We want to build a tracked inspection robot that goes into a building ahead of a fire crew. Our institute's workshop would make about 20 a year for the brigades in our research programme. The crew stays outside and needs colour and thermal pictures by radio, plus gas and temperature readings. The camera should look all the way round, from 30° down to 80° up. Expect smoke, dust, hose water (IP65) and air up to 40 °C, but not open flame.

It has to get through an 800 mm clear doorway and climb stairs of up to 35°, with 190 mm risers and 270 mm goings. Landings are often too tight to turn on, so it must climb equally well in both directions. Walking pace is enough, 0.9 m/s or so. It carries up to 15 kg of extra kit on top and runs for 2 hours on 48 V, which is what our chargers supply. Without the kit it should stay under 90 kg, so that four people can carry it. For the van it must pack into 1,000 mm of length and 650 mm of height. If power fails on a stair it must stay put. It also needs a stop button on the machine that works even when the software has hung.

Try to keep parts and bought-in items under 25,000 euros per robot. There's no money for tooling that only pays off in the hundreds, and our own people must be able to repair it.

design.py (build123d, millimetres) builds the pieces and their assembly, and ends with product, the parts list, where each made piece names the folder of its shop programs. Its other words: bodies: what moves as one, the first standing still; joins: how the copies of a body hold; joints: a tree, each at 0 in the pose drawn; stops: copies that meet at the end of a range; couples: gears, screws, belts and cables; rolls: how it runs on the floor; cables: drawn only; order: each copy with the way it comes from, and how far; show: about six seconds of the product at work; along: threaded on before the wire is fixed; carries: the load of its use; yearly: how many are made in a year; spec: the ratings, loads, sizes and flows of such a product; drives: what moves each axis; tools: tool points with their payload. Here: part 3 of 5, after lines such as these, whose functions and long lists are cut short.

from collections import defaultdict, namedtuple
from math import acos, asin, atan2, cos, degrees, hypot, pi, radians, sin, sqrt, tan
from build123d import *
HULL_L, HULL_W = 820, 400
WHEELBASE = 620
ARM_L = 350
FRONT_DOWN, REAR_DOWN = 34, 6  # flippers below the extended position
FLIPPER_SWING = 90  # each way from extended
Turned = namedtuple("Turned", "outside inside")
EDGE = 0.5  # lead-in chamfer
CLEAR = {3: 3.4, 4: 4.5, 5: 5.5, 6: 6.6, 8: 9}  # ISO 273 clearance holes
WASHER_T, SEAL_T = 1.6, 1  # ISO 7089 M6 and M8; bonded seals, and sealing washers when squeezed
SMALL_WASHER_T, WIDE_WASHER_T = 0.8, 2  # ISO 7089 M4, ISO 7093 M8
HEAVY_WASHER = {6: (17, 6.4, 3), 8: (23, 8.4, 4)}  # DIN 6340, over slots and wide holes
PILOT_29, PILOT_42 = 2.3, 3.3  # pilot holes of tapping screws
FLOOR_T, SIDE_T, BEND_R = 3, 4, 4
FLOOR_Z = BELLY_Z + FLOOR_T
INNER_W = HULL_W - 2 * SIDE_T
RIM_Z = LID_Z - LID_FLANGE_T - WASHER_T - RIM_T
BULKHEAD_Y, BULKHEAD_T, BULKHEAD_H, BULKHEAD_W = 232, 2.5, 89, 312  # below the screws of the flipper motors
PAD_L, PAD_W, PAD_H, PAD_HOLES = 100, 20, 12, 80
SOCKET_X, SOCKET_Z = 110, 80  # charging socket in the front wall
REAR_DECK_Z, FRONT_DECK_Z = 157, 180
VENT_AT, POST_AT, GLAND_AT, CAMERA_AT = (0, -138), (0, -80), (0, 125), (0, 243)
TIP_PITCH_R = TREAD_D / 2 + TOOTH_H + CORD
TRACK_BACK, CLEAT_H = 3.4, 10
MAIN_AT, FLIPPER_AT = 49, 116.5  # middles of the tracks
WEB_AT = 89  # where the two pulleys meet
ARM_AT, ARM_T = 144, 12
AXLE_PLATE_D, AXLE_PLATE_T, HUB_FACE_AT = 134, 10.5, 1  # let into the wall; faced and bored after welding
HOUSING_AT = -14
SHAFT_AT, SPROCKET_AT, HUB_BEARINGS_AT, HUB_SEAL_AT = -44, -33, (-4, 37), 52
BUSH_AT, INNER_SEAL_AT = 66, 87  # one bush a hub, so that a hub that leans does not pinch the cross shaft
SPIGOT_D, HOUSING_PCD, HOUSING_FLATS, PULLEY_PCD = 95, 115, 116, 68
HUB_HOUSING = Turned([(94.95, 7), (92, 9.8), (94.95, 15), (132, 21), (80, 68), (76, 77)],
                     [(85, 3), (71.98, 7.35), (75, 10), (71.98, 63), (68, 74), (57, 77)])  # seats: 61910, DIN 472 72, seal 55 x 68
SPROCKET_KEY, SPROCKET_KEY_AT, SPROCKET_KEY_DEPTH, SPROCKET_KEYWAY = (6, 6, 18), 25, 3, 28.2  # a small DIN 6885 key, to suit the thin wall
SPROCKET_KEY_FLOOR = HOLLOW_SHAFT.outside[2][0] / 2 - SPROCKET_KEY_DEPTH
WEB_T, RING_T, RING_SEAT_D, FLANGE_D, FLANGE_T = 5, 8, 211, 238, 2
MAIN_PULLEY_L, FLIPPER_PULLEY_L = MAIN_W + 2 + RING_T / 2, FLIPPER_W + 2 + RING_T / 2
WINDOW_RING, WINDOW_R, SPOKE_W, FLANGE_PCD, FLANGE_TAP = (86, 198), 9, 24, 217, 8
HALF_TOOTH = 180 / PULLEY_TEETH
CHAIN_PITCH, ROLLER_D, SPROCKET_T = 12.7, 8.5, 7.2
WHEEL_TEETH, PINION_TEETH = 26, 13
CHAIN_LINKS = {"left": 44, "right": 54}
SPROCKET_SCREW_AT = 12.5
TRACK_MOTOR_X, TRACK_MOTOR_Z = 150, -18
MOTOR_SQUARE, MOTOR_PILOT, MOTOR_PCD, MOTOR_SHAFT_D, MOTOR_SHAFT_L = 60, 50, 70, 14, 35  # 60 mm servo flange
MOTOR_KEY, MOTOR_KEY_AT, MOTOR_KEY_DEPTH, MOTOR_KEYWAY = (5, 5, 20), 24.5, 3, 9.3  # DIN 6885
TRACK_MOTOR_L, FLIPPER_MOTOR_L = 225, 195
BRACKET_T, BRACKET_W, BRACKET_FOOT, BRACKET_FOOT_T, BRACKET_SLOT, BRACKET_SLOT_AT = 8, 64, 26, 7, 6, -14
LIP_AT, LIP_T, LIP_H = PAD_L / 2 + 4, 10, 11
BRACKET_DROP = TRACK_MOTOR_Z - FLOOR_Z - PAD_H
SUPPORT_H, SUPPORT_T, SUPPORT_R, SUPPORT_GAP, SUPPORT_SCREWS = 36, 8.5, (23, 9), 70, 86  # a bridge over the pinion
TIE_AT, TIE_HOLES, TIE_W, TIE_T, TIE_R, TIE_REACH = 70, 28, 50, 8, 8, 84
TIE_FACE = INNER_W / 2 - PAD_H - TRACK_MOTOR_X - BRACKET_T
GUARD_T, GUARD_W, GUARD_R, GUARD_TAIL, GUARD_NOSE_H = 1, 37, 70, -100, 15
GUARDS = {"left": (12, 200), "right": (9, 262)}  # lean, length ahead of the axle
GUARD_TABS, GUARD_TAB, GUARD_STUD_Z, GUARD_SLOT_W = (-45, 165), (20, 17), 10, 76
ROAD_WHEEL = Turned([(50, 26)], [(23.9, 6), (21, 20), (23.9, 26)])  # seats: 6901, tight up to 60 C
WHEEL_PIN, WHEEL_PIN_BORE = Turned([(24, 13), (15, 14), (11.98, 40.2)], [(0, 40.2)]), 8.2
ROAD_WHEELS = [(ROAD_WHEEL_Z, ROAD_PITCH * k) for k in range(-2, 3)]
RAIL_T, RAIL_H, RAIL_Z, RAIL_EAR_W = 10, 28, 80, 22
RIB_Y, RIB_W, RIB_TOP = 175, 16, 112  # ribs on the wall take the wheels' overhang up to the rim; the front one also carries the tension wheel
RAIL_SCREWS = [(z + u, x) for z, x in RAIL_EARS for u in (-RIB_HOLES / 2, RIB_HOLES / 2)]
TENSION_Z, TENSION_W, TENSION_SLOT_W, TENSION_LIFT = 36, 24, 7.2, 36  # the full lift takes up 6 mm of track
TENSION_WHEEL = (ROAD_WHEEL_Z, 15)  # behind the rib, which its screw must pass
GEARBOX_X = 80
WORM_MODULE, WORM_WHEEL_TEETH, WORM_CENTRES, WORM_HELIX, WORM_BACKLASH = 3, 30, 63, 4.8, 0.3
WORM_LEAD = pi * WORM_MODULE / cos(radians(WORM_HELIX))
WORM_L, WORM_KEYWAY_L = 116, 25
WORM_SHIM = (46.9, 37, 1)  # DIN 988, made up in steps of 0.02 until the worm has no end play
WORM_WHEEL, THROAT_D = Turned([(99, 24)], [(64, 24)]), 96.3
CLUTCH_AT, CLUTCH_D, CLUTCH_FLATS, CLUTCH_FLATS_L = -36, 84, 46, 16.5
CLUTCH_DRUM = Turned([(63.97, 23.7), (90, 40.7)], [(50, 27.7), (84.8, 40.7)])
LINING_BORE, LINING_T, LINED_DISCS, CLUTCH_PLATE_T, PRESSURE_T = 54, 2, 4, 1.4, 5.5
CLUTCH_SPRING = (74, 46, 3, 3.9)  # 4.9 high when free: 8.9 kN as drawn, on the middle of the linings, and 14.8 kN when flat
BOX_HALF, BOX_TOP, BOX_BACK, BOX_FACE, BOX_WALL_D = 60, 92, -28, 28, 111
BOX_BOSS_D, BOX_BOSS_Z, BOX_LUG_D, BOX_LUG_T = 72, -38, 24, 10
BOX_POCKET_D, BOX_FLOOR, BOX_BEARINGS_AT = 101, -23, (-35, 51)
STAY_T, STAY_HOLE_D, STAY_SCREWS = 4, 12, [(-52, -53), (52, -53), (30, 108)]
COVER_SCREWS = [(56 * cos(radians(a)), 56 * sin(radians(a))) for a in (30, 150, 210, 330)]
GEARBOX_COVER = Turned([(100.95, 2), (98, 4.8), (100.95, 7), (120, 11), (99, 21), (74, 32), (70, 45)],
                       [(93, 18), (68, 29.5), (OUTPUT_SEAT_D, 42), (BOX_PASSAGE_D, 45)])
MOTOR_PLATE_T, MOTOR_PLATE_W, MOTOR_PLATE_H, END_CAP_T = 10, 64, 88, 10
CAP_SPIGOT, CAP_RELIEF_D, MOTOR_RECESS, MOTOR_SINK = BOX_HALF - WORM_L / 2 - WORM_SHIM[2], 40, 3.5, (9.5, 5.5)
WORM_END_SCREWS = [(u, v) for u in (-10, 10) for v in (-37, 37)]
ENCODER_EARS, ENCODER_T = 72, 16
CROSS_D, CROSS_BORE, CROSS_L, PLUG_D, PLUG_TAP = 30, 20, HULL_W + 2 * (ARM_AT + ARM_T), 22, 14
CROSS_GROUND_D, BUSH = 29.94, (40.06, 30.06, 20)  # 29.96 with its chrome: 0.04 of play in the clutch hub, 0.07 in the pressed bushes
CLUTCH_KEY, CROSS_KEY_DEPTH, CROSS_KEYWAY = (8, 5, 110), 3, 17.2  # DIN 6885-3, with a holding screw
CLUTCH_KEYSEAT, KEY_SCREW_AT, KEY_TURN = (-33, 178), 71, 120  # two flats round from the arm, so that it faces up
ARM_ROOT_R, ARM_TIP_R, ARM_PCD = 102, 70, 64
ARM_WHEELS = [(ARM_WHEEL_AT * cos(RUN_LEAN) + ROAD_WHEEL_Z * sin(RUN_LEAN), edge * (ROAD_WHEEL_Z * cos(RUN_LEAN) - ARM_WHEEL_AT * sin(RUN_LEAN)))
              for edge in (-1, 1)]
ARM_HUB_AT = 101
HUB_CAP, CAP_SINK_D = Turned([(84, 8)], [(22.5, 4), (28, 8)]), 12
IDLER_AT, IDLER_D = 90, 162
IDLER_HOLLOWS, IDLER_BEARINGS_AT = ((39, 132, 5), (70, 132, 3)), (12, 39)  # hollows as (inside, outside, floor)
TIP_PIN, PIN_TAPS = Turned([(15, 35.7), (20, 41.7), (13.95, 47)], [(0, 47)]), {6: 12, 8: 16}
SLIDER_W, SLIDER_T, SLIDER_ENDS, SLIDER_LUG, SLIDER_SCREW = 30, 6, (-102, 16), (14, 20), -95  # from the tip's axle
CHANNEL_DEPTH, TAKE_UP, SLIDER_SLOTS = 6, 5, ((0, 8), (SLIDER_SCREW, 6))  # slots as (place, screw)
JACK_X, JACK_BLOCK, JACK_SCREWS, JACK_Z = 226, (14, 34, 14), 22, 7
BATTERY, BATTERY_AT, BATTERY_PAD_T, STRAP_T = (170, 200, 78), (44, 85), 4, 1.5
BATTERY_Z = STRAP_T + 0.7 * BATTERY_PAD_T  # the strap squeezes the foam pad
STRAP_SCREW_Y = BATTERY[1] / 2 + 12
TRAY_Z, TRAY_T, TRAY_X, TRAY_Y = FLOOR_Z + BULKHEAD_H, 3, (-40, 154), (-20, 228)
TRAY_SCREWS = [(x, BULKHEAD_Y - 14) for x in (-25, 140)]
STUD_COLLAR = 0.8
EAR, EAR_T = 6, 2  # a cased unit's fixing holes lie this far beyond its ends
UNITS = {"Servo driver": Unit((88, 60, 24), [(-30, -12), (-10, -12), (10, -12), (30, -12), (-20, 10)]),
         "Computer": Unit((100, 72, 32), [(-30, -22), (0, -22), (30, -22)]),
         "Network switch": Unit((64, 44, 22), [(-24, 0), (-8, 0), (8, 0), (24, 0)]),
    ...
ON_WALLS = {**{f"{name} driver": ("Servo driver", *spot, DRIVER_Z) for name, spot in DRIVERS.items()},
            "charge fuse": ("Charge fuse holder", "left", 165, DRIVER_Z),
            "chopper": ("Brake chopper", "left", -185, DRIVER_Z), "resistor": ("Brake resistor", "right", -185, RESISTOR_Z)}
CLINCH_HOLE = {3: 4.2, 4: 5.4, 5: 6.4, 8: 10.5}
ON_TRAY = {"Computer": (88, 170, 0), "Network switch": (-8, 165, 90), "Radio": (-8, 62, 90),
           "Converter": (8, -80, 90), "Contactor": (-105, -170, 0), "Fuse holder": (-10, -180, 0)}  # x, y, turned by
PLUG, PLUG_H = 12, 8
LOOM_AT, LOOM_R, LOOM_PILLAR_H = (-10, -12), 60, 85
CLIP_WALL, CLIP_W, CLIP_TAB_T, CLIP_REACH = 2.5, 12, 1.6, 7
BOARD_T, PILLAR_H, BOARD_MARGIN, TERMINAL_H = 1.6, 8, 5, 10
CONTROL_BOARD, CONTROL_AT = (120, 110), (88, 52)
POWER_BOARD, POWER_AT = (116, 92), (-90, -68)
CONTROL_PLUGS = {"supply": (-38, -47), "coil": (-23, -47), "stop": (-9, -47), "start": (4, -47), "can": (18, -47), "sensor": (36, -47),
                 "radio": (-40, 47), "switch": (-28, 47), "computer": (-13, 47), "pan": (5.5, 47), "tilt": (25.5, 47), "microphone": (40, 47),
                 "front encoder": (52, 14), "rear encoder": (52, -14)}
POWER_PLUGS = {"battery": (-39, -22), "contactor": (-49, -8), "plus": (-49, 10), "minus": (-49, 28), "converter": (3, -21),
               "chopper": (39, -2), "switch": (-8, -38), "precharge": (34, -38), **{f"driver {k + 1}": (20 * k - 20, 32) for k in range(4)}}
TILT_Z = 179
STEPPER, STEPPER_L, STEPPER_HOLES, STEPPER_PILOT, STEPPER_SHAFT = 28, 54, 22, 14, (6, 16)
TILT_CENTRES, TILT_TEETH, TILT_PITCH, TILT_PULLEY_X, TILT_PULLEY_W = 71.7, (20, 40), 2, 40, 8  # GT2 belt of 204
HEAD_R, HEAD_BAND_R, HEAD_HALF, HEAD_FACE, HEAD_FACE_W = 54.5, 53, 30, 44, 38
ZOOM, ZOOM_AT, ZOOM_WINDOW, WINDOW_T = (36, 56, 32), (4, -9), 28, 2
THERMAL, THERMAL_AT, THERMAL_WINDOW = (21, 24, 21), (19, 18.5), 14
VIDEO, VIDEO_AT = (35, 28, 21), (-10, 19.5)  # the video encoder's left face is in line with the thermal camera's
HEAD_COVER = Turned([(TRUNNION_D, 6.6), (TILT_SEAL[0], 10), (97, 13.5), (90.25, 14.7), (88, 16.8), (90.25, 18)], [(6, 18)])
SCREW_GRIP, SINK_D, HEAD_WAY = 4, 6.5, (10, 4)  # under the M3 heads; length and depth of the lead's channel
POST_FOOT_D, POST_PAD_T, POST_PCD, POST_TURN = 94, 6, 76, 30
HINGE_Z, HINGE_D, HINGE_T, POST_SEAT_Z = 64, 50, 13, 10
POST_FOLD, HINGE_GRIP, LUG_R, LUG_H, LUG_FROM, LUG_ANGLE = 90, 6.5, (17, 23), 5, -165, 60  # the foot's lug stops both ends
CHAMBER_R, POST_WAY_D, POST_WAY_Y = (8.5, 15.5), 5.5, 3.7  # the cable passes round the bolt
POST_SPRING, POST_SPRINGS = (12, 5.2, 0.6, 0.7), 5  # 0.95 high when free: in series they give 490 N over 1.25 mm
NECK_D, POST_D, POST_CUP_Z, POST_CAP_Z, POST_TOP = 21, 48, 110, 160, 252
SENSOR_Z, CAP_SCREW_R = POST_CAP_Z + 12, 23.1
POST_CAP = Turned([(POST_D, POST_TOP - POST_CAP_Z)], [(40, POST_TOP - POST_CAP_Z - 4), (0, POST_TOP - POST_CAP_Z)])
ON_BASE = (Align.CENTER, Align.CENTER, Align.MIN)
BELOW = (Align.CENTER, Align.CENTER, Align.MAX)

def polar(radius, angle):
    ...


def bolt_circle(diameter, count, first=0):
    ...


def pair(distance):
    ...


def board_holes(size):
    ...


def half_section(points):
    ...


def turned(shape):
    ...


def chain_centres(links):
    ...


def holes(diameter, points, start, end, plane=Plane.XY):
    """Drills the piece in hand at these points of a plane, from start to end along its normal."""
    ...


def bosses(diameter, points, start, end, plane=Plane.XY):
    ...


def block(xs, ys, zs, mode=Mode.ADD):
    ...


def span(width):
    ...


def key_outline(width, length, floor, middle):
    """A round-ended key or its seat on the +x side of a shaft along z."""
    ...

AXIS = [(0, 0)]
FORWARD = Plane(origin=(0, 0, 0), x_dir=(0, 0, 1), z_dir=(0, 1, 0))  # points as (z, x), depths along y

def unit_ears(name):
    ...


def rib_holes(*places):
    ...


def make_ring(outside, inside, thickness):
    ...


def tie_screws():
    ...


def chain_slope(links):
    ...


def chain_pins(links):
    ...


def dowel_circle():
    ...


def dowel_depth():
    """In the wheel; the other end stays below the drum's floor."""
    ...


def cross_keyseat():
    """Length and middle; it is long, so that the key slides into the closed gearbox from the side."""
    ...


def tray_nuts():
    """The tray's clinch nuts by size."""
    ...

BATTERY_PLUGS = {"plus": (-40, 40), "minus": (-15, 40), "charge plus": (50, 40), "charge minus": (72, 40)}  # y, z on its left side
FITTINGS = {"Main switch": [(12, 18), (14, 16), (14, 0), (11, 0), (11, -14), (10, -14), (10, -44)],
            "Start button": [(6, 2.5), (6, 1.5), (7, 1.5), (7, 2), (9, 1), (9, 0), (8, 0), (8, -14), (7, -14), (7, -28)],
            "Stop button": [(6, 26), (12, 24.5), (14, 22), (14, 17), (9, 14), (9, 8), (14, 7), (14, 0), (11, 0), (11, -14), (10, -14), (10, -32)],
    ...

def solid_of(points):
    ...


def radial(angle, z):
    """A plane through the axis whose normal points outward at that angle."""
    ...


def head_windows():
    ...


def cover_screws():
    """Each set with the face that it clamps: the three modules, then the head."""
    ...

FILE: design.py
def hinge_ring(inner_r, outer_r, depth, start=0, angle=360):
    """A ring, or this much of one, about the post's hinge, from y = 0 to depth; angles run from +z toward +x."""
    with BuildPart() as ring:
        with BuildSketch(Plane.YZ.rotated((0, start, 0))):
            with Locations((depth / 2, (inner_r + outer_r) / 2)):
                Rectangle(abs(depth), outer_r - inner_r)
        revolve(axis=Axis.Y, revolution_arc=angle)
    return Pos(0, 0, HINGE_Z) * ring.part


def hinge_half(side, neck):
    """One disc of the folding joint, on this side of y = 0."""
    with BuildPart() as disc:
        bosses(HINGE_D, [(HINGE_Z, 0)], 0, side * HINGE_T, FORWARD)
        fillet(disc.edges().filter_by(GeomType.CIRCLE).sort_by(Axis.Y)[-1 if side > 0 else 0], 5)
        with BuildSketch(FORWARD):
            edge = [(HINGE_Z - side * 12, 21), (HINGE_Z - side * 38, neck / 2 - 1)]
            Polygon(*edge, *[(z, -x) for z, x in edge[::-1]], align=None)
        extrude(amount=HINGE_T - 0.2, dir=(0, side, 0))
    return disc.part


def make_post_foot():
    rim = POST_FOOT_D / 2
    with BuildPart() as foot:
        revolve(solid_of([(12, HINGE_Z - 18), (12, 34), (19, 27), (36, 19), (rim, POST_PAD_T + 5), (rim, POST_PAD_T)]), Axis.Z)
        holes(HINGE_D + 1, [(HINGE_Z, 0)], 0, -HINGE_D, FORWARD)
        add(hinge_half(1, 24))
        add(hinge_ring(*LUG_R, -LUG_H, LUG_FROM, LUG_ANGLE))
        add(hinge_ring(*CHAMBER_R, HINGE_GRIP), mode=Mode.SUBTRACT)
        holes(CLEAR[5], [(HINGE_Z, 0)], 0, HINGE_T, FORWARD)
        extrude(FORWARD.offset(HINGE_GRIP) * Pos(HINGE_Z, 0) * hexagon(8.3), HINGE_T, mode=Mode.SUBTRACT)
        holes(POST_WAY_D, [(0, POST_WAY_Y)], 0, HINGE_Z - sum(CHAMBER_R) / 2)
        holes(CLEAR[4], bolt_circle(POST_PCD, 3), 0, HINGE_Z)
        holes(9, bolt_circle(POST_PCD, 3), POST_SEAT_Z, HINGE_Z)
    return foot.part


def make_post_stem():
    neck, body, spigot = NECK_D / 2, POST_D / 2, POST_CAP.inside[0][0] / 2 - 0.15
    with BuildPart() as stem:
        with BuildSketch(Plane.XZ):
            with BuildLine():
                Polyline((15, POST_CUP_Z), (neck, POST_CUP_Z - 2), (neck, HINGE_Z + 18), (0, HINGE_Z + 18), (0, POST_CUP_Z + 6), (12, POST_CUP_Z + 6),
                         (14, SENSOR_Z), (spigot, SENSOR_Z), (spigot, POST_CAP_Z), (body, POST_CAP_Z))
                TangentArc((body, POST_CAP_Z), (15, POST_CUP_Z), tangent=(0, -1))
            make_face()
        revolve(axis=Axis.Z)
        holes(HINGE_D + 1, [(HINGE_Z, 0)], 0, HINGE_D, FORWARD)
        add(hinge_half(-1, NECK_D))
        add(hinge_ring(LUG_R[0] - 0.4, LUG_R[1] + 0.4, -LUG_H - 0.4, LUG_FROM, LUG_ANGLE + POST_FOLD), mode=Mode.SUBTRACT)
        add(hinge_ring(*CHAMBER_R, -HINGE_GRIP), mode=Mode.SUBTRACT)
        holes(CLEAR[5], [(HINGE_Z, 0)], 0, -HINGE_T, FORWARD)
        holes(POST_SPRING[0] + 0.6, [(HINGE_Z, 0)], -HINGE_GRIP, -HINGE_T, FORWARD)
        holes(POST_WAY_D, [(0, -POST_WAY_Y)], HINGE_Z + sum(CHAMBER_R) / 2, POST_CAP_Z)
        holes(PILOT_29, AXIS, 10, body, radial(60, POST_CAP_Z + 6))
    return stem.part


GAS_INLETS = [(angle, z) for angle in (35, 60, 85) for z in (50, 60)]  # on the side that faces forward


def make_post_cap():
    with BuildPart() as cap:
        revolve(turned(POST_CAP), Axis.Z)
        Cone(POST_D / 2, POST_D / 2 - 2, POST_TOP - POST_CAP_Z, align=ON_BASE, mode=Mode.INTERSECT)
        fillet(cap.edges().sort_by(Axis.Z)[-1], 3)
        for angle, z in [(60, 6), *GAS_INLETS]:
            holes(CLEAR[3], AXIS, 10, POST_D, radial(angle, z))
        holes(6.5, AXIS, CAP_SCREW_R, POST_D, radial(60, 6))
        bosses(10, AXIS, SENSOR_Z + FITTINGS["Gas sensor"][0][1] - POST_CAP_Z, POST_CAP.inside[0][1])  # keeps the cartridge seated
    return cap.part


# ---------------------------------------------------------------- standard parts
HEADS = {"ISO4762": {3: (5.5, 3, 2.5), 4: (7, 4, 3), 5: (8.5, 5, 4), 6: (10, 6, 5), 8: (13, 8, 6)},
         "ISO7380": {3: (5.7, 1.65, 2), 4: (7.6, 2.2, 2.5), 5: (9.5, 2.75, 3), 6: (10.5, 3.3, 4), 8: (14, 4.4, 5)},
         "TAPPING": {2.9: (5.5, 2.4, 2), 4.2: (8, 3.5, 3)}}  # across, high, key


def hexagon(flats):
    with BuildSketch() as outline:
        RegularPolygon(flats / 2, 6, major_radius=False)
    return outline.sketch


def screw_size(standard):
    kind, size = standard.split()[:2]
    return kind, *map(float, size.lstrip("M").split("x"))


def make_screw(standard):
    kind, d, length = screw_size(standard)
    with BuildPart() as screw:
        Cylinder(d / 2, length, align=BELOW)
        chamfer(screw.edges().sort_by(Axis.Z)[0], d / 10)
        if kind == "ISO4017":
            extrude(hexagon(10), 4)
        elif kind == "ISO4026":
            extrude(hexagon(d / 2), -d / 2, mode=Mode.SUBTRACT)
        else:
            across, high, key = HEADS[kind][d]
            r = across / 2
            crown = [(0.42 * r, high), (0.75 * r, 0.68 * high), (r, 0.15 * high)] if kind == "ISO7380" else [(0.85 * r, high), (r, 0.85 * high)]
            revolve(solid_of([*crown, (r, 0)]), Axis.Z)
            extrude(Plane.XY.offset(high) * hexagon(key), -0.55 * high, mode=Mode.SUBTRACT)
    return screw.part


def make_nut(d, flats, height, collar=0):
    with BuildPart() as nut:
        extrude(hexagon(flats), height)
        Cylinder(flats / 2 - 0.3, height + collar, align=ON_BASE)
        holes(d, AXIS, 0, height + collar)
    return nut.part


def make_lock_nut(d, outside, height):
    with BuildPart() as nut:
        revolve(turned(Turned([(outside, height)], [(d, height)])), Axis.Z)
        with PolarLocations(outside / 2, 4):
            Box(5, 6, height, align=ON_BASE, mode=Mode.SUBTRACT)
    return nut.part


def make_clinch_nut(d, shank, outside, height):
    with BuildPart() as nut:
        revolve(half_section([(d / 2, -0.9), (shank / 2, -0.9), (shank / 2, 0), (outside / 2, 0), (outside / 2, height), (d / 2, height)]), Axis.Z)
    return nut.part


BLIND_NUT_TAP, BLIND_NUT_H = 6.8, 10.3


def make_blind_nut(d, outside):
    with BuildPart() as nut:
        revolve(solid_of([(outside / 2, BLIND_NUT_H), (outside / 2, 0), (CLINCH_HOLE[d] / 2, 0), (CLINCH_HOLE[d] / 2, -0.9)]), Axis.Z)
        holes(d, AXIS, -0.9, BLIND_NUT_TAP)
    return nut.part


def make_end_screw():
    with BuildPart() as plug:
        revolve(solid_of([(13.5, 4), (13.5, 0), (PLUG_D / 2, 0), (PLUG_D / 2, -14)]), Axis.Z)
        extrude(Plane.XY.offset(4) * hexagon(10), -7.5, mode=Mode.SUBTRACT)
    return plug.part


def make_key(width, height, length):
    with BuildPart() as key:
        extrude(key_outline(width, length, 0, 0), height)
    return key.part

def make_circlip(outside, inside, thickness):
    with BuildPart() as clip:
        add(make_ring(outside, inside, thickness))
        block((0, outside), span(inside / 5), (0, thickness), Mode.SUBTRACT)
    return clip.part


def make_rod(diameter, length):
    with BuildPart() as rod:
        Cylinder(diameter / 2, length, align=ON_BASE)
    return rod.part


def make_weld_stud():
    with BuildPart() as stud:
        bosses(5.5, AXIS, 0, STUD_COLLAR)
        bosses(4, AXIS, 0, 10)
    return stud.part


def make_o_ring(bore, cord):
    with BuildPart() as ring:
        Torus((bore + cord) / 2, cord / 2)
    return ring.part


def make_inner_ring(bore, outside, width):
    return make_ring(bore + 0.32 * (outside - bore), bore, width)


def make_outer_ring(bore, outside, width):
    with BuildPart() as ring:
        add(make_ring(outside, bore + 0.32 * (outside - bore) + 0.1, width))
        for face in (0, width):
            holes(bore + 0.7 * (outside - bore), AXIS, face - 0.4, face + 0.4)
    return ring.part


def make_lip_seal(bore, outside, width):
    r, rim = bore / 2, outside / 2
    with BuildPart() as seal:
        revolve(half_section([(rim, 0), (rim, width), (r + 1, width), (r, 2), (r, 1), (r + 2, 1), (r + 2.4, width - 1.5),
                              (rim - 1.5, width - 1.5), (rim - 1.5, 0)]), Axis.Z)
    return seal.part


# ---------------------------------------------------------------- where each copy sits, and the order of assembly
PITCH = degrees(atan2(ARM_L * (sin(radians(FRONT_DOWN)) - sin(radians(REAR_DOWN))),
                      WHEELBASE + ARM_L * (cos(radians(FRONT_DOWN)) + cos(radians(REAR_DOWN)))))
TIP_R = TIP_PITCH_R + TRACK_BACK + CLEAT_H
HULL = Pos(0, 0, TIP_R + ARM_L * sin(radians(REAR_DOWN + PITCH)) + WHEELBASE / 2 * sin(radians(PITCH))) * Rot(PITCH, 0, 0)
SIDES, ENDS = {"left": -1, "right": 1}, {"rear": -1, "front": 1}
DOWN = {"rear": REAR_DOWN, "front": FRONT_DOWN}
FLIP = Rot(180, 0, 0)
ALONG_X = Plane.YZ.location

SCREWS = {**{f"Cap screw {size}": f"ISO4762 {size}" for size in ("M3x8", "M4x12", "M5x12", "M5x20", "M6x20", "M6x35", "M8x20", "M8x25", "M8x55")},
          **{f"Button screw {size}": f"ISO7380 {size}" for size in ("M3x6", "M3x8", "M3x10", "M3x12", "M4x8", "M4x16", "M5x12", "M5x16", "M5x20",
                                                                    "M5x25", "M6x12", "M6x20", "M6x25", "M8x20")},
          **{f"Set screw {size}": f"ISO4026 {size}" for size in ("M3x3", "M3x6", "M4x8", "M6x16")},
          **{f"Tapping screw {size}": f"TAPPING {size}" for size in ("2.9x9.5", "4.2x19")},
          "Jack screw": "ISO4017 M6x35"}
BEARINGS = {"Hub": (50, 72, 12), "Tip": (15, 32, 9), "Worm": (25, 47, 12), "Gearbox": (40, 62, 12), "Pan": (20, 32, 7), "Tilt": (10, 19, 5),
            "Wheel": (12, 24, 6), "Pinion": (25, 37, 7)}

places, bodies = defaultdict(list), defaultdict(list)
joins, order, joints, couples, drives = [], [], [], [], []
sockets = {}  # where cables end: name -> (body, place with z pointing out of the socket)


def at(z):
    return Pos(0, 0, z)


def frame(origin, x_dir, z_dir):
    return Plane(origin=origin, x_dir=x_dir, z_dir=z_dir).location


def point(place, *local):
    return [round(v, 3) for v in (place * Pos(*local) if local else place).position]


def way(place, move):
    """A move in the place's own axes, as the product's; a number is a move along z."""
    tip = place * (Pos(*move) if isinstance(move, tuple) else at(move))
    return [round(v, 5) for v in tip.position - place.position]


OUT_OF_HULL = way(HULL, 260)


def copy(piece, place, body="hull"):
    places[piece].append(place)
    bodies[body].append(f"{piece}-{len(places[piece])}")
    return bodies[body][-1]


def put(steps, names, place=None, *moves, inside=False, **words):
    """One step; the moves lead from the place outward, and on through the open hull if it lies inside."""
    path = [way(place, move) for move in moves] + [OUT_OF_HULL] * inside
    steps.append({"put": names, **({"path": path} if path else {}), **words})


def fit(steps, piece, place, *moves, body="hull", join=None, **words):
    name = copy(piece, place, body)
    put(steps, [name], place, *moves, **words)
    if join:
        joins.extend([name, other, join[0]] for other in join[1:])
    return name


def fit_all(steps, piece, place, points, *moves, body="hull", join=None, **words):
    names = [copy(piece, place * Pos(*p), body) for p in points]
    put(steps, names, place, *moves, **words)
    if join:
        joins.extend([name, other, join[0]] for name in names for other in join[1:])
    return names


def screw_in(steps, piece, place, points=AXIS, **words):
    """Screws whose heads bear on the place's xy plane."""
    return fit_all(steps, piece, place, points, screw_size(SCREWS[piece])[2] + 2, **words)


def from_below(points):
    return [(x, -y) for x, y in points]


def mount(steps, name, built, place, *moves, **words):
    """Puts in a group that was built aside."""
    steps.append({"group": name, "steps": built})
    put(steps, ["@" + name], place, *moves, **words)


def fit_bearing(steps, kind, place, travel, outer_body, inner_body, seat, by="press"):
    outer, inner = copy(f"{kind} bearing outer", place, outer_body), copy(f"{kind} bearing inner", place, inner_body)
    put(steps, [outer, inner], place, travel)
    joins.append([outer, seat, by])
    return outer, inner


def hinge(name, on, place, axis=None, **words):
    joints.append({"name": name, "type": "hinge", "on": on, "moves": name, "at": point(place), "axis": axis or way(place, 1), **words})


def arm_direction(end):
    return 0, ENDS[end] * cos(radians(DOWN[end])), -sin(radians(DOWN[end]))


def corner(side, end, turning=True):
    """On the axle at the hull's side: z outward, x along the flipper, or along the hull."""
    s, e = SIDES[side], ENDS[end]
    return HULL * frame((s * HULL_W / 2, e * WHEELBASE / 2, 0), arm_direction(end) if turning else (0, e, 0), (s, 0, 0))


def wheel(side, end):
    return f"{side} track" if end == "rear" else f"{side} front wheel"


def track_motor_y(side):
    links = CHAIN_LINKS[side]
    return chain_centres(links) * cos(radians(chain_slope(links))) - WHEELBASE / 2


def gearbox(end):
    e = ENDS[end]
    return HULL * frame((-e * GEARBOX_X, e * WHEELBASE / 2, 0), (0, e, 0), (e, 0, 0))


def wall(side, y):
    """On the inside of a side wall: y up, z inward."""
    s = SIDES[side]
    return HULL * frame((s * INNER_W / 2, y, 0), (0, -s, 0), (-s, 0, 0))


def rail_faces(side):
    """On the outside of a side wall, for the rail and for the tension wheel: z outward, x toward that run of the track."""
    s = SIDES[side]
    return [HULL * frame((s * HULL_W / 2, y, 0), (0, 0, up), (s, 0, 0)) for y, up in ((0, -1), (RIB_Y, 1))]


def guard_place(side):
    return HULL * Pos(SIDES[side] * INNER_W / 2, -WHEELBASE / 2) * Rot(-GUARDS[side][0], 0, 90) * at(GUARD_R)


def guard_studs(side):
    """The face of the wall under a chain guard's tabs, and the places of its studs."""
    s = SIDES[side]
    return guard_place(side) * frame((0, 0, GUARD_STUD_Z), (1, 0, 0), (0, s, 0)), [(x, 0) for x in GUARD_TABS]


def weld_hull():
    """TIG welds, tight all round."""
    floor = fit(order, "Hull floor", HULL)
    pads = [Pos(s * (TRACK_MOTOR_X + BRACKET_SLOT_AT), track_motor_y(side)) * Rot(0, 0, 90) for side, s in SIDES.items()]
    for spot in pads + [Pos(*BATTERY_AT) * Pos(0, y) for y in span(2 * STRAP_SCREW_Y)]:
        fit(order, "Floor pad", HULL * at(FLOOR_Z) * spot, 220, join=("weld", floor))
    fit(order, "Battery cradle", HULL * Pos(*BATTERY_AT, FLOOR_Z) * Rot(0, 0, 90), 220, join=("weld", floor))
    plates = []
    for side, s in SIDES.items():
        steps = []
        plate = fit(steps, "Side plate", HULL * ALONG_X * at(s * (HULL_W - SIDE_T) / 2 - SIDE_T / 2), join=("weld", floor))
        for end in ENDS:
            fit(steps, "Axle plate", corner(side, end, False) * at(HUB_FACE_AT - AXLE_PLATE_T), -20, join=("weld", plate))
        for piece, ys in (("Wall rib", (-RIB_Y, 0)), ("Tension rib", (RIB_Y,))):
            fit_all(steps, piece, rail_faces(side)[0], [(0, s * y) for y in ys], 20, join=("weld", plate))
        fit(steps, "Drive pad", wall(side, track_motor_y(side) + TIE_AT) * Pos(0, TRACK_MOTOR_Z) * Rot(0, 0, 90), 20, join=("weld", plate))
        fit_all(steps, "Weld stud", *guard_studs(side), 20, join=("weld", plate))
        for piece, on, y, z in ON_WALLS.values():
            if on == side:
                fit_all(steps, "Weld stud", wall(side, y) * Pos(0, z), unit_ears(piece), 20, join=("weld", plate))
        mount(order, f"{side} wall", steps, wall(side, 0), -30)
        plates.append(plate)
    bulkheads, stays = {}, []
    for end, turn in (("front", 0), ("rear", 180)):
        half, steps = HULL * Rot(0, 0, turn), []
        bulkheads[end] = fit(steps, "Bulkhead", half * Pos(0, BULKHEAD_Y, FLOOR_Z), join=("weld", floor, *plates))
        fit_all(steps, "Clinch nut M4", half * at(TRAY_Z - BULKHEAD_T) * FLIP, from_below(TRAY_SCREWS), 100, join=("press", bulkheads[end]))
        mount(order, f"{end} bulkhead", steps, half, 220)
    for end in ENDS:
        back, steps = gearbox(end) * at(BOX_BACK - STAY_T), []
        stays.append(fit(steps, "Torque stay", back, join=("weld", floor, bulkheads[end])))
        fit_all(steps, "Clinch nut M8", back * FLIP, from_below(STAY_SCREWS), 10, join=("press", stays[-1]))
        mount(order, f"{end} stay", steps, back, inside=True)
    fit(order, "Rim", HULL * at(RIM_Z), 20, join=("weld", floor, *plates, *stays))


def fit_hub(side, end):
    """A hub cartridge; gives its shaft, and its sprocket or sleeve."""
    fixed, turning, body, steps = corner(side, end, False), corner(side, end), wheel(side, end), []
    housing = fit(steps, "Hub housing", fixed * at(HOUSING_AT))
    fit(steps, "Hub seal", fixed * at(HUB_SEAL_AT), -80, join=("press", housing))
    _, far = fit_bearing(steps, "Hub", fixed * at(HUB_BEARINGS_AT[1]), -70, "hull", body, housing)
    fit(steps, "Shaft sleeve", turning * at(HUB_BEARINGS_AT[0] + BEARINGS["Hub"][2]), -55, body=body)
    _, near = fit_bearing(steps, "Hub", fixed * at(HUB_BEARINGS_AT[0]), -30, "hull", body, housing)
    fit(steps, "Hub circlip", fixed * at(HUB_BEARINGS_AT[0]) * FLIP, 15, join=("snap", housing))
    fit(steps, "Housing O ring", fixed * at(HOUSING_AT + (HUB_HOUSING.outside[0][1] + HUB_HOUSING.outside[1][1]) / 2), -15)
    shaft = fit(steps, "Hollow shaft", turning * at(SHAFT_AT), 115, body=body, join=("press", near, far))
    fit(steps, "Bush", turning * at(BUSH_AT), 35, body=body, join=("press", shaft))
    if end == "rear":
        fit(steps, "Sprocket key", turning * Pos(SPROCKET_KEY_FLOOR, 0, SHAFT_AT + SPROCKET_KEY_AT), (5, 0, 0), -45, body=body)
    mount(order, f"{side} {end} hub", steps, fixed, 70)
    screw_in(order, "Cap screw M8x20", fixed * at(HOUSING_AT + HUB_HOUSING.outside[3][1]), bolt_circle(HOUSING_PCD, 6))
    driven = fit(order, "Wheel sprocket" if end == "rear" else "Shaft sleeve", turning * at(SPROCKET_AT), -42, body=body, inside=True)
    fit(order, "Hub lock nut", turning * at(SHAFT_AT), -16, body=body, inside=True)
    hinge(body, "hull", turning, [1, 0, 0])
    return shaft, driven


def fit_gearmotor(steps, kind, name, place, shaft_place, body):
    case, shaft = copy(f"{kind} gearmotor", place), copy(f"{kind} gearmotor shaft", shaft_place, body)
    put(steps, [case, shaft])
    fit(steps, "Motor key", shaft_place * Pos(MOTOR_SHAFT_D / 2 - MOTOR_KEY_DEPTH, 0, MOTOR_KEY_AT), (45, 0, 0), body=body)
    length = TRACK_MOTOR_L if kind == "Track" else FLIPPER_MOTOR_L
    for lead, spot in zip(("power", "encoder"), pair(26)):
        sockets[name, lead] = "hull", place * Pos(*spot, -length - PLUG_H) * FLIP
    return [case, shaft]


def build_clutch(box, shaft, body):
    """It runs wet, bronze on ground steel throughout: 8 faces x 0.10 x 8.9 kN x 35 mm hold 250 N m, with 2.7 MPa on the linings.
    The nut is set against a torque wrench after running in."""
    half, steps, wheel_steps = WORM_WHEEL.outside[0][1] / 2, [], []
    rim, drum_z = box * Rot(0, 0, 90), half - CLUTCH_DRUM.outside[0][1]
    gear = fit(wheel_steps, "Worm wheel", rim * at(-half), body=body)
    drum = fit(wheel_steps, "Clutch drum", rim * at(drum_z), 30, body=body)
    fit_all(wheel_steps, "Dowel", rim * at(half - dowel_depth()), dowel_circle(), 30, body=body, join=("press", gear, drum))
    hub = fit(steps, "Clutch hub", shaft * at(CLUTCH_AT), body=body)
    mount(steps, f"{body} worm wheel", wheel_steps, box, 80)
    z, lined = drum_z + CLUTCH_DRUM.inside[0][1], ("Friction disc", rim, LINING_T)
    pack = [lined, ("Clutch plate", shaft, CLUTCH_PLATE_T)] * (LINED_DISCS - 1) + [lined, ("Pressure plate", shaft, PRESSURE_T)]
    for piece, clocked, thickness in (*pack, ("Disc spring", shaft, CLUTCH_SPRING[3]), ("Clutch nut", shaft, 0)):
        fit(steps, piece, clocked * at(z), 55, body=body)
        z += thickness
    return steps, hub, gear


def fit_flipper_drive(end, hollow_shafts):
    """The gearbox is closed, greased and set on the bench. The cross shaft lines it up, it slides along that on to the stay,
    and three M8 clamp it there: 13 kN x 0.15 x 260 mm hold twice the clutch's torque. The shaft's seals go on last."""
    e, body, worm_body, steps = ENDS[end], f"{end} flippers", f"{end} worm", []
    box = gearbox(end)
    shaft = box * Rot(0, 0, KEY_TURN - DOWN[end])
    worm_axis = box * frame((0, WORM_CENTRES, 0), (0, 1, 0), (1, 0, 0))
    cap_face, motor_face = [box * frame((s * BOX_HALF, WORM_CENTRES, 0), (0, 0, -s), (s, 0, 0)) for s in (1, -1)]

    housing = fit(steps, "Worm housing", box)
    _, back_ring = fit_bearing(steps, "Gearbox", box * at(BOX_BEARINGS_AT[0]), 70, "hull", body, housing)
    clutch, hub, gear = build_clutch(box, shaft, body)
    mount(steps, f"{end} clutch", clutch, box, 70)
    worm = fit(steps, "Worm", worm_axis * at(-WORM_L / 2), 140, body=worm_body, lead=WORM_LEAD, at=point(worm_axis))
    for face in (cap_face, motor_face):
        shim = face * at(-CAP_SPIGOT - WORM_SHIM[2])
        _, inner = fit_bearing(steps, "Worm", shim * at(-BEARINGS["Worm"][2]), 30, "hull", worm_body, housing)
        joins.append([inner, worm, "press"])
        fit(steps, "Worm shim", shim, 20)
    fit(steps, "Worm cap", cap_face, 20)
    screw_in(steps, "Cap screw M5x20", cap_face * at(END_CAP_T), WORM_END_SCREWS)

    motor_steps, flange = [], motor_face * at(MOTOR_PLATE_T) * FLIP
    motor = fit_gearmotor(motor_steps, "Flipper", body, flange, worm_axis * at(-BOX_HALF - MOTOR_PLATE_T), worm_body)
    fit(motor_steps, "Motor plate", motor_face, -45)
    screw_in(motor_steps, "Cap screw M5x12", motor_face * at(MOTOR_SINK[1]) * FLIP, bolt_circle(MOTOR_PCD, 4, 45))
    mount(steps, f"{end} flipper motor", motor_steps, motor_face, 35)
    screw_in(steps, "Cap screw M5x20", motor_face * at(MOTOR_PLATE_T), WORM_END_SCREWS)

    cover_steps, (groove_from, groove_to, spigot, flange_to) = [], [z for _, z in GEARBOX_COVER.outside[:4]]
    cover_place = box * at(BOX_FACE - spigot)
    cover = fit(cover_steps, "Gearbox cover", cover_place)
    _, cover_ring = fit_bearing(cover_steps, "Gearbox", box * at(BOX_BEARINGS_AT[1]), -45, "hull", body, cover)
    fit(cover_steps, "Cover O ring", cover_place * at((groove_from + groove_to) / 2), -15)
    mount(steps, f"{end} gearbox cover", cover_steps, box, 45)
    joins.extend([ring, hub, "press"] for ring in (back_ring, cover_ring))
    screw_in(steps, "Cap screw M4x12", cover_place * at(flange_to), COVER_SCREWS)
    fit(steps, "Grease nipple", box * FORWARD.offset(BOX_TOP).location, 40)

    back = box * at(BOX_BOSS_Z) * Rot(0, 180, 0)
    put(steps, [copy("Flipper encoder", back), copy("Flipper encoder hub", back * Rot(0, 0, 90), body)], back, 10)
    screw_in(steps, "Cap screw M3x8", back * at(EAR_T), pair(ENCODER_EARS))
    sockets[end, "encoder"] = "hull", back * at(ENCODER_T / 2) * FORWARD.offset(38).location
    mount(order, f"{end} gearbox", steps, box, 40, inside=True)

    cross_shaft = fit(order, "Cross shaft", shaft * at(GEARBOX_X), CROSS_L, body=body)
    key_floor = shaft * Pos(CROSS_D / 2 - CROSS_KEY_DEPTH, 0)
    fit(order, "Clutch key", key_floor * at(CLUTCH_KEYSEAT[0] + CLUTCH_KEY[2] / 2), cross_keyseat()[0] - CLUTCH_KEY[2] - EDGE, (15, 0, 0), body=body, inside=True)
    screw_in(order, "Cap screw M3x8", key_floor * at(KEY_SCREW_AT) * ALONG_X * at(CLUTCH_KEY[1]), body=body)
    lugs = box * at(BOX_BACK + BOX_LUG_T)
    fit_all(order, "Heavy washer M8", lugs, STAY_SCREWS, 100, inside=True)
    fit_all(order, "Cap screw M8x25", lugs * at(HEAVY_WASHER[8][2]), STAY_SCREWS, 120, inside=True)
    screw_in(order, "Set screw M4x8", back * at(ENCODER_T + 4.5) * FORWARD.offset(CROSS_GROUND_D / 2 + 8).location, body=body)
    for side, hollow in zip(SIDES, hollow_shafts):
        fit(order, "Shaft seal", corner(side, end) * at(INNER_SEAL_AT), 80, body=wheel(side, end), join=("press", hollow))

    hinge(body, "hull", shaft * at(GEARBOX_X), range=[DOWN[end] - FLIPPER_SWING, DOWN[end] + FLIPPER_SWING])
    hinge(worm_body, "hull", worm_axis)
    couples.append({"follows": worm_body, "drive": body, "ratio": WORM_WHEEL_TEETH, "between": [worm, gear]})
    # 0.64 N m x 27 x 0.9 x 30 x 0.4; the clutch slips at the peak
    drives.append({"joint": body, "by": motor, "rated": 185, "peak": 250, "speed": 22, "brake": True})
    return cross_shaft


def fit_track_drive(side, sprocket):
    s, links, body, steps = SIDES[side], CHAIN_LINKS[side], f"{side} motor", []
    chain_x = HULL_W / 2 + SPROCKET_AT + SPROCKET_T / 2
    origin = s * TRACK_MOTOR_X, track_motor_y(side), TRACK_MOTOR_Z
    clocking = max(chain_pins(links), key=lambda pin: pin.position.X).orientation.Z - chain_slope(links)
    clocking += PINION_TEETH // 4 * 360 / PINION_TEETH  # by whole teeth, until the set screw looks up through the bridge's open side
    flange, shaft = HULL * frame(origin, (0, s, 0), (s, 0, 0)), HULL * frame(origin, (0, *polar(1, clocking)), (s, 0, 0))
    motor = fit_gearmotor(steps, "Track", f"{side} track", flange, shaft, body)
    fit(steps, f"{side.title()} motor bracket", flange, 70)
    screw_in(steps, "Button screw M5x16", flange * at(BRACKET_T), bolt_circle(MOTOR_PCD, 4, 45))
    seat = shaft * at(chain_x - SPROCKET_T / 2 - TRACK_MOTOR_X)
    bridge, bridge_steps = flange * at(BRACKET_T + SUPPORT_H - SUPPORT_T), []
    ear_forward = HULL * frame(origin, (0, 1, 0), (s, 0, 0)) * at(BRACKET_T)
    support = fit(bridge_steps, "Pinion support", ear_forward)
    _, inner = fit_bearing(bridge_steps, "Pinion", bridge, -40, "hull", body, support)
    # The sprocket is pressed in on the bench, while an anvil backs the inner ring through the bridge's passage.
    pinion = fit(bridge_steps, "Motor sprocket", seat, -40, body=body, join=("press", inner))
    mount(steps, f"{side} pinion support", bridge_steps, flange, 40)
    screw_in(steps, "Cap screw M6x35", bridge, pair(SUPPORT_SCREWS))
    screw_in(steps, "Set screw M4x8", seat * at(SPROCKET_SCREW_AT) * ALONG_X * at(MOTOR_SHAFT_D / 2 - MOTOR_KEY_DEPTH + MOTOR_KEY[1] + 8), body=body)
    mount(order, f"{side} track motor", steps, flange, -20, inside=True)
    foot, spots = flange * FORWARD.offset(BRACKET_FOOT_T - BRACKET_DROP).location, [(BRACKET_SLOT_AT, x) for x in span(PAD_HOLES)]
    fit_all(order, "Heavy washer M6", foot, spots, inside=True)
    screw_in(order, "Button screw M6x20", foot * at(HEAVY_WASHER[6][2]), spots)
    ear = ear_forward * at(TIE_FACE - TIE_T) * FLIP
    fit_all(order, "Wide washer M8", ear, tie_screws(), 10, inside=True)
    screw_in(order, "Button screw M8x20", ear * at(WIDE_WASHER_T), tie_screws())
    jack = s * (PAD_L / 2 + 16), -BRACKET_DROP - LIP_H / 2, BRACKET_SLOT_AT
    screw_in(order, "Set screw M6x16", flange * frame(jack, (0, 1, 0), (s, 0, 0)))
    chain_place = HULL * Pos(s * chain_x, -WHEELBASE / 2) * ALONG_X * Rot(0, 0, -chain_slope(links))
    chain = fit(order, f"{side.title()} chain", chain_place, in_place="wound")  # closed by its connecting link
    studs, spots = guard_studs(side)
    fit(order, f"{side.title()} chain guard", guard_place(side), (0, 28 * s, 0), (5, 0, 0), inside=True)
    fit_all(order, "Washer M4", studs * at(GUARD_T), spots, 25, inside=True)
    fit_all(order, "Lock nut M4", studs * at(GUARD_T + SMALL_WASHER_T), spots, 25, inside=True)
    hinge(body, "hull", shaft, [1, 0, 0])
    couples.append({"follows": body, "drive": f"{side} track", "ratio": WHEEL_TEETH / PINION_TEETH, "between": [pinion, sprocket], "belt": chain})
    # 1.27 N m x 18 x 2 x 0.88 at 83 rpm: 1 m/s
    drives.append({"joint": f"{side} track", "by": motor, "rated": 40, "peak": 80, "speed": 500, "brake": True})


def fit_road_wheel(steps, name, place, on="hull"):
    """The place lies on the rail, bracket or arm; the screw clamps the pin, and leaves the bearings free."""
    pin_steps, wheel_steps, near = [], [], place * at(WHEEL_PIN.outside[1][1])
    tyre = fit(wheel_steps, "Road wheel", near, body=name)
    for z, travel in ((0, -10), (ROAD_WHEEL.inside[1][1], 10)):
        fit_bearing(wheel_steps, "Wheel", near * at(z), travel, name, on, tyre)
    fit(pin_steps, "Wheel pin", place, body=on)
    mount(pin_steps, name, wheel_steps, place, 30)
    mount(steps, f"{name} on its pin", pin_steps, place, 150)
    end = place * at(WHEEL_PIN.outside[-1][1])
    fit(steps, "Washer M8", end, 110, body=on)
    screw_in(steps, "Cap screw M8x55", end * at(WASHER_T), body=on)
    hinge(name, on, near, [1, 0, 0])
    return name, tyre


def fit_rails(side):
    """Gives the small wheels that run inside the main track."""
    lower, upper = [face * at(PAD_H) for face in rail_faces(side)]
    bracket = upper if side == "right" else upper * at(RAIL_T) * FLIP
    for piece, place, face, screws in (("Track rail", lower, lower, RAIL_SCREWS), ("Rail bracket", bracket, upper, rib_holes(TENSION_Z))):
        put(order, [copy(piece, place)], face, 150)
        fit_all(order, "Washer M6", face * at(RAIL_T), screws, 150)
        screw_in(order, "Button screw M6x20", face * at(RAIL_T + WASHER_T), screws)
    spots = {f"{side} road wheel {k}": lower * Pos(*spot) for k, spot in enumerate(ROAD_WHEELS, 1)}
    spots[f"{side} tension wheel"] = upper * Pos(TENSION_WHEEL[0], SIDES[side] * TENSION_WHEEL[1])
    return [fit_road_wheel(order, name, place * at(RAIL_T)) for name, place in spots.items()]


def lay_track(steps, piece, place, body):
    """On the bench the endless track is laid round its two loose wheels while they stand close together; a jig then spreads them to their centres."""
    return fit(steps, piece, place, body=body, in_place="wound")


def fit_main_track(side, small_wheels):
    """Track and pulleys slide on to both hubs together, unstretched: the cords are 1960 +2/-0 long."""
    main, bench = {}, []
    for end in ENDS:
        web, body, steps = corner(side, end) * at(WEB_AT) * FLIP, wheel(side, end), []
        main[end] = fit(steps, "Main pulley", web, body=body)
        fit(steps, "Pulley flange", web * at(MAIN_PULLEY_L), 10, body=body)
        screw_in(steps, "Button screw M4x8", web * at(MAIN_PULLEY_L + FLANGE_T), bolt_circle(FLANGE_PCD, 6, HALF_TOOTH), body=body)
        mount(bench, f"{side} {end} pulley", steps, web, 100)
    track = lay_track(bench, "Main track", HULL * Pos(SIDES[side] * (HULL_W / 2 + MAIN_AT), -WHEELBASE / 2) * ALONG_X, "hull")
    mount(order, f"{side} track with its pulleys", bench, corner(side, "rear"), 160)
    for name, follower in [(wheel(side, "front"), main["front"]), *small_wheels]:
        couples.append({"follows": name, "drive": wheel(side, "rear"), "between": [follower, main["rear"]], "belt": track})


def build_idler(name, place, body):
    steps, pin_steps = [], []
    idler = fit(steps, "Tip idler", place, body=name)
    first, second = IDLER_BEARINGS_AT
    fit(pin_steps, "Tip pin", place * at(second + BEARINGS["Tip"][2] - TIP_PIN.outside[0][1]), body=body)
    fit_bearing(pin_steps, "Tip", place * at(second), -40, name, body, idler)
    fit(pin_steps, "Tip spacer", place * at(first + BEARINGS["Tip"][2]), -30, body=body)
    fit_bearing(pin_steps, "Tip", place * at(first), -15, name, body, idler)
    fit(pin_steps, "Wide washer M6", place * at(first) * FLIP, 10, body=body)
    screw_in(pin_steps, "Button screw M6x12", place * at(first - WASHER_T) * FLIP, body=body)
    mount(steps, f"{name} pin", pin_steps, place, 55)
    fit(steps, "Tip circlip", place * at(second + BEARINGS["Tip"][2]), 20, body=name, join=("snap", idler))
    return steps, idler


def fit_flipper(side, end, cross_shaft):
    """Pulley and idler go on inside their track; the arm follows, and its slider takes the idler's pin."""
    axle, body, name, bench, steps = corner(side, end), f"{end} flippers", f"{side} {end} idler", [], []
    web, inner, outer, tip = axle * at(WEB_AT), axle * at(ARM_AT), axle * at(ARM_AT + ARM_T), axle * Pos(ARM_L, 0, IDLER_AT)
    fit(order, "Middle ring", web * at(-RING_T / 2), 80, body=wheel(side, end))
    pulley = fit(bench, "Flipper pulley", web, body=wheel(side, end))
    idler_steps, idler = build_idler(name, tip, body)
    mount(bench, name, idler_steps, tip, 70)
    track = lay_track(bench, "Flipper track", axle * at(FLIPPER_AT), body)
    mount(order, f"{side} {end} flipper track with its wheels", bench, axle, 80)
    screw_in(order, "Cap screw M6x20", web * at(WEB_T), bolt_circle(PULLEY_PCD, 6), body=wheel(side, end))
    fit(order, "Thrust washer", axle * at(ARM_HUB_AT) * FLIP, -80, body=body)

    fit(steps, "Arm plate", inner, body=body)
    fit(steps, "Jack block", inner * Pos(JACK_X, 0) * FLIP, 10, body=body)
    screw_in(steps, "Button screw M5x20", outer, [(JACK_X, y) for y in span(JACK_SCREWS)], body=body)
    fit(steps, "Slider", inner * Pos(ARM_L, 0, CHANNEL_DEPTH) * FLIP, 25, body=body)
    fit(steps, "Washer M6", outer * Pos(ARM_L + SLIDER_SCREW, 0), 10, body=body)
    screw_in(steps, "Button screw M6x20", outer * Pos(ARM_L + SLIDER_SCREW, 0, WASHER_T), body=body)
    jack = inner * frame((0, 0, -JACK_Z), (0, 1, 0), (-1, 0, 0))
    fit(steps, "Jack nut", jack * at(JACK_BLOCK[0] / 2 - JACK_X), 20, body=body)
    screw_in(steps, "Jack screw", jack * at(screw_size(SCREWS["Jack screw"])[2] - ARM_L - SLIDER_ENDS[0]), body=body)
    fit(steps, "Arm hub", axle * at(ARM_HUB_AT), -70, body=body, join=("press", cross_shaft))
    fit(steps, "Hub cap", outer, 10, body=body)
    screw_in(steps, "Button screw M6x25", outer * at(HUB_CAP.inside[0][1]), bolt_circle(ARM_PCD, 6, 30), body=body)
    seat = min((inner * Pos(*spot) * FLIP for spot in ARM_WHEELS), key=lambda place: place.position.Z)
    fit(steps, "Wide washer M8", seat, 10, body=body)
    road_wheel = fit_road_wheel(steps, f"{side} {end} arm wheel", seat * at(WIDE_WASHER_T), body)
    mount(order, f"{side} {end} arm", steps, axle, 80)
    fit(order, "End screw", outer * at(HUB_CAP.inside[0][1]), 20, body=body)
    fit(order, "Washer M8", outer * Pos(ARM_L, 0), 10, body=body)
    screw_in(order, "Button screw M8x20", outer * Pos(ARM_L, 0, WASHER_T), body=body)
    hinge(name, body, tip, [1, 0, 0])
    for follows, follower in ((name, idler), road_wheel):
        couples.append({"follows": follows, "drive": wheel(side, end), "between": [follower, pulley], "belt": track})


def fit_unit(piece, name, place, *moves):
    fit(order, piece, place, *moves, inside=True)
    for k, spot in enumerate(UNITS[piece].plugs):
        sockets[name, k] = "hull", place * Pos(*spot, UNITS[piece].size[2] + PLUG_H)


def fit_electrics():
    bay = HULL * Pos(*BATTERY_AT, FLOOR_Z)
    fit(order, "Battery pad", bay * at(STRAP_T), inside=True, join=("glue", "Battery cradle-1"))
    fit(order, "Battery", bay * at(BATTERY_Z), inside=True)
    fit(order, "Battery strap", bay * at(PAD_H), inside=True)
    screw_in(order, "Button screw M6x12", bay * at(PAD_H + STRAP_T), [(x, y) for x in span(PAD_HOLES) for y in span(2 * STRAP_SCREW_Y)])
    for name, spot in BATTERY_PLUGS.items():
        sockets["Battery", name] = "hull", bay * at(BATTERY_Z) * ALONG_X * Pos(*spot, -BATTERY[0] / 2 - PLUG_H) * FLIP
    for name, (piece, side, y, z) in ON_WALLS.items():
        seat = wall(side, y) * Pos(0, z)
        fit_unit(piece, name, seat, 25)
        fit_all(order, "Lock nut M4", seat * at(EAR_T), unit_ears(piece), 40, inside=True)
    top, steps = HULL * at(TRAY_Z + TRAY_T), []
    tray = fit(steps, "Tray", HULL * at(TRAY_Z))
    for size, points in tray_nuts().items():
        fit_all(steps, f"Clinch nut M{size}", HULL * at(TRAY_Z) * FLIP, from_below(points), 10, join=("press", tray))
    mount(order, "tray", steps, HULL, inside=True)
    screw_in(order, "Button screw M4x8", top, [(k * x, k * y) for k in (-1, 1) for x, y in TRAY_SCREWS])
    for piece, (x, y, turn) in ON_TRAY.items():
        seat = top * Pos(x, y) * Rot(0, 0, turn)
        fit_unit(piece, piece, seat)
        screw_in(order, "Button screw M4x8", seat * at(EAR_T), unit_ears(piece))
    for piece, size, spot, plugs in (("Control board", CONTROL_BOARD, CONTROL_AT, CONTROL_PLUGS), ("Power board", POWER_BOARD, POWER_AT, POWER_PLUGS)):
        board = top * Pos(*spot, PILLAR_H)
        fit_all(order, "Pillar", top * Pos(*spot), board_holes(size), inside=True)
        fit(order, piece, board, inside=True)
        screw_in(order, "Button screw M3x6", board * at(BOARD_T), board_holes(size))
        lead_z = BOARD_T + TERMINAL_H * (piece == "Power board")
        sockets.update({(piece, name): ("hull", board * Pos(*plug, lead_z)) for name, plug in plugs.items()})
    foot = top * Pos(*tray_nuts()[4][-1]) * Rot(0, 0, -90)
    fit(order, "Loom pillar", foot, inside=True)
    fit(order, "Loom clip", foot * at(LOOM_PILLAR_H), inside=True)
    screw_in(order, "Button screw M4x8", foot * at(LOOM_PILLAR_H + CLIP_TAB_T))
    fit_fitting(order, "Charging socket", HULL * FORWARD.offset(HULL_L / 2).location * Pos(SOCKET_Z, SOCKET_X), FLOOR_T, 22, inside=True)

def fit_fitting(steps, piece, place, panel_t, thread, **words):
    fit(steps, f"Sealing washer M{thread}", place, 50)
    name = fit(steps, piece, place * at(SEAL_T), 50)
    fit(steps, f"Panel nut M{thread}", place * at(-panel_t) * FLIP, 45, **words)
    if piece in FITTINGS:
        for k, x in enumerate((0, -5, 5)):
            sockets[name, k] = "hull", place * Pos(x, 0, SEAL_T + FITTINGS[piece][-1][1]) * FLIP
    return name


CAMERA = HULL * Pos(*CAMERA_AT, FRONT_DECK_Z)
POST = HULL * Pos(*POST_AT, REAR_DECK_Z) * Rot(0, 0, POST_TURN)


def fit_stepper(steps, name, place, on, travel, wall_t, screw):
    case, shaft = copy("Camera motor", place, on), copy("Camera motor shaft", place, f"{name} motor")
    put(steps, [case, shaft], place, travel)
    screw_in(steps, screw, place * at(wall_t), pair(STEPPER_HOLES), body=on)
    hinge(f"{name} motor", on, place)
    for k in range(2):  # windings and encoder
        sockets[name, k] = on, place * Pos(5 * k, 0, -STEPPER_L) * FLIP
    return [case, shaft]


def build_head():
    axis, steps, cover_steps = CAMERA * at(TILT_Z) * ALONG_X, [], []
    *modules, (rim_screws, rim) = cover_screws()
    head = fit(steps, "Camera head", axis, body="tilt")
    for piece, (_, y) in zip(("Zoom window", "Thermal window"), head_windows()):
        fit(steps, piece, axis * Pos(HEAD_FACE - WINDOW_T, y) * ALONG_X, 15, body="tilt", join=("glue", head))
    cover = fit(cover_steps, "Head cover", axis, body="tilt")
    fit(cover_steps, "Head cable seal", axis * at(-TILT_PULLEY_X), -15, body="tilt", join=("press", cover))
    fit(cover_steps, "Head O ring", axis * at((HEAD_COVER.outside[3][1] + HEAD_COVER.outside[4][1]) / 2 - TILT_PULLEY_X), 20, body="tilt")
    for piece, (points, face) in zip(("Zoom camera", "Thermal camera", "Video encoder"), modules):
        fit(cover_steps, piece, axis, 40, body="tilt")
        screw_in(cover_steps, "Cap screw M3x8", axis * at(face - SCREW_GRIP) * FLIP, from_below(points), body="tilt")
    mount(steps, "camera block", cover_steps, axis, -55)
    screw_in(steps, "Button screw M3x10", axis * at(rim - SCREW_GRIP) * FLIP, from_below(rim_screws), body="tilt")
    side, (rear, front), high = THERMAL[0] / 2, [VIDEO_AT[0] + u for u in span(VIDEO[1])], VIDEO_AT[1]
    for name, spot, outward in ((("Video encoder", "network"), (0, high, -side), (0, 0, -1)), (("Video encoder", "zoom"), (rear, high - 5, 0), (-1, 0, 0)),
                                (("Video encoder", "thermal"), (front, high, side + 9), (1, 0, 0)), (("Zoom camera", 0), (rear, 0, 0), (-1, 0, 0)),
                                (("Thermal camera", 0), (front + 10, high, side), (0, 0, 1))):
        sockets[name] = "tilt", axis * frame(spot, (0, 1, 0), outward)
    return steps
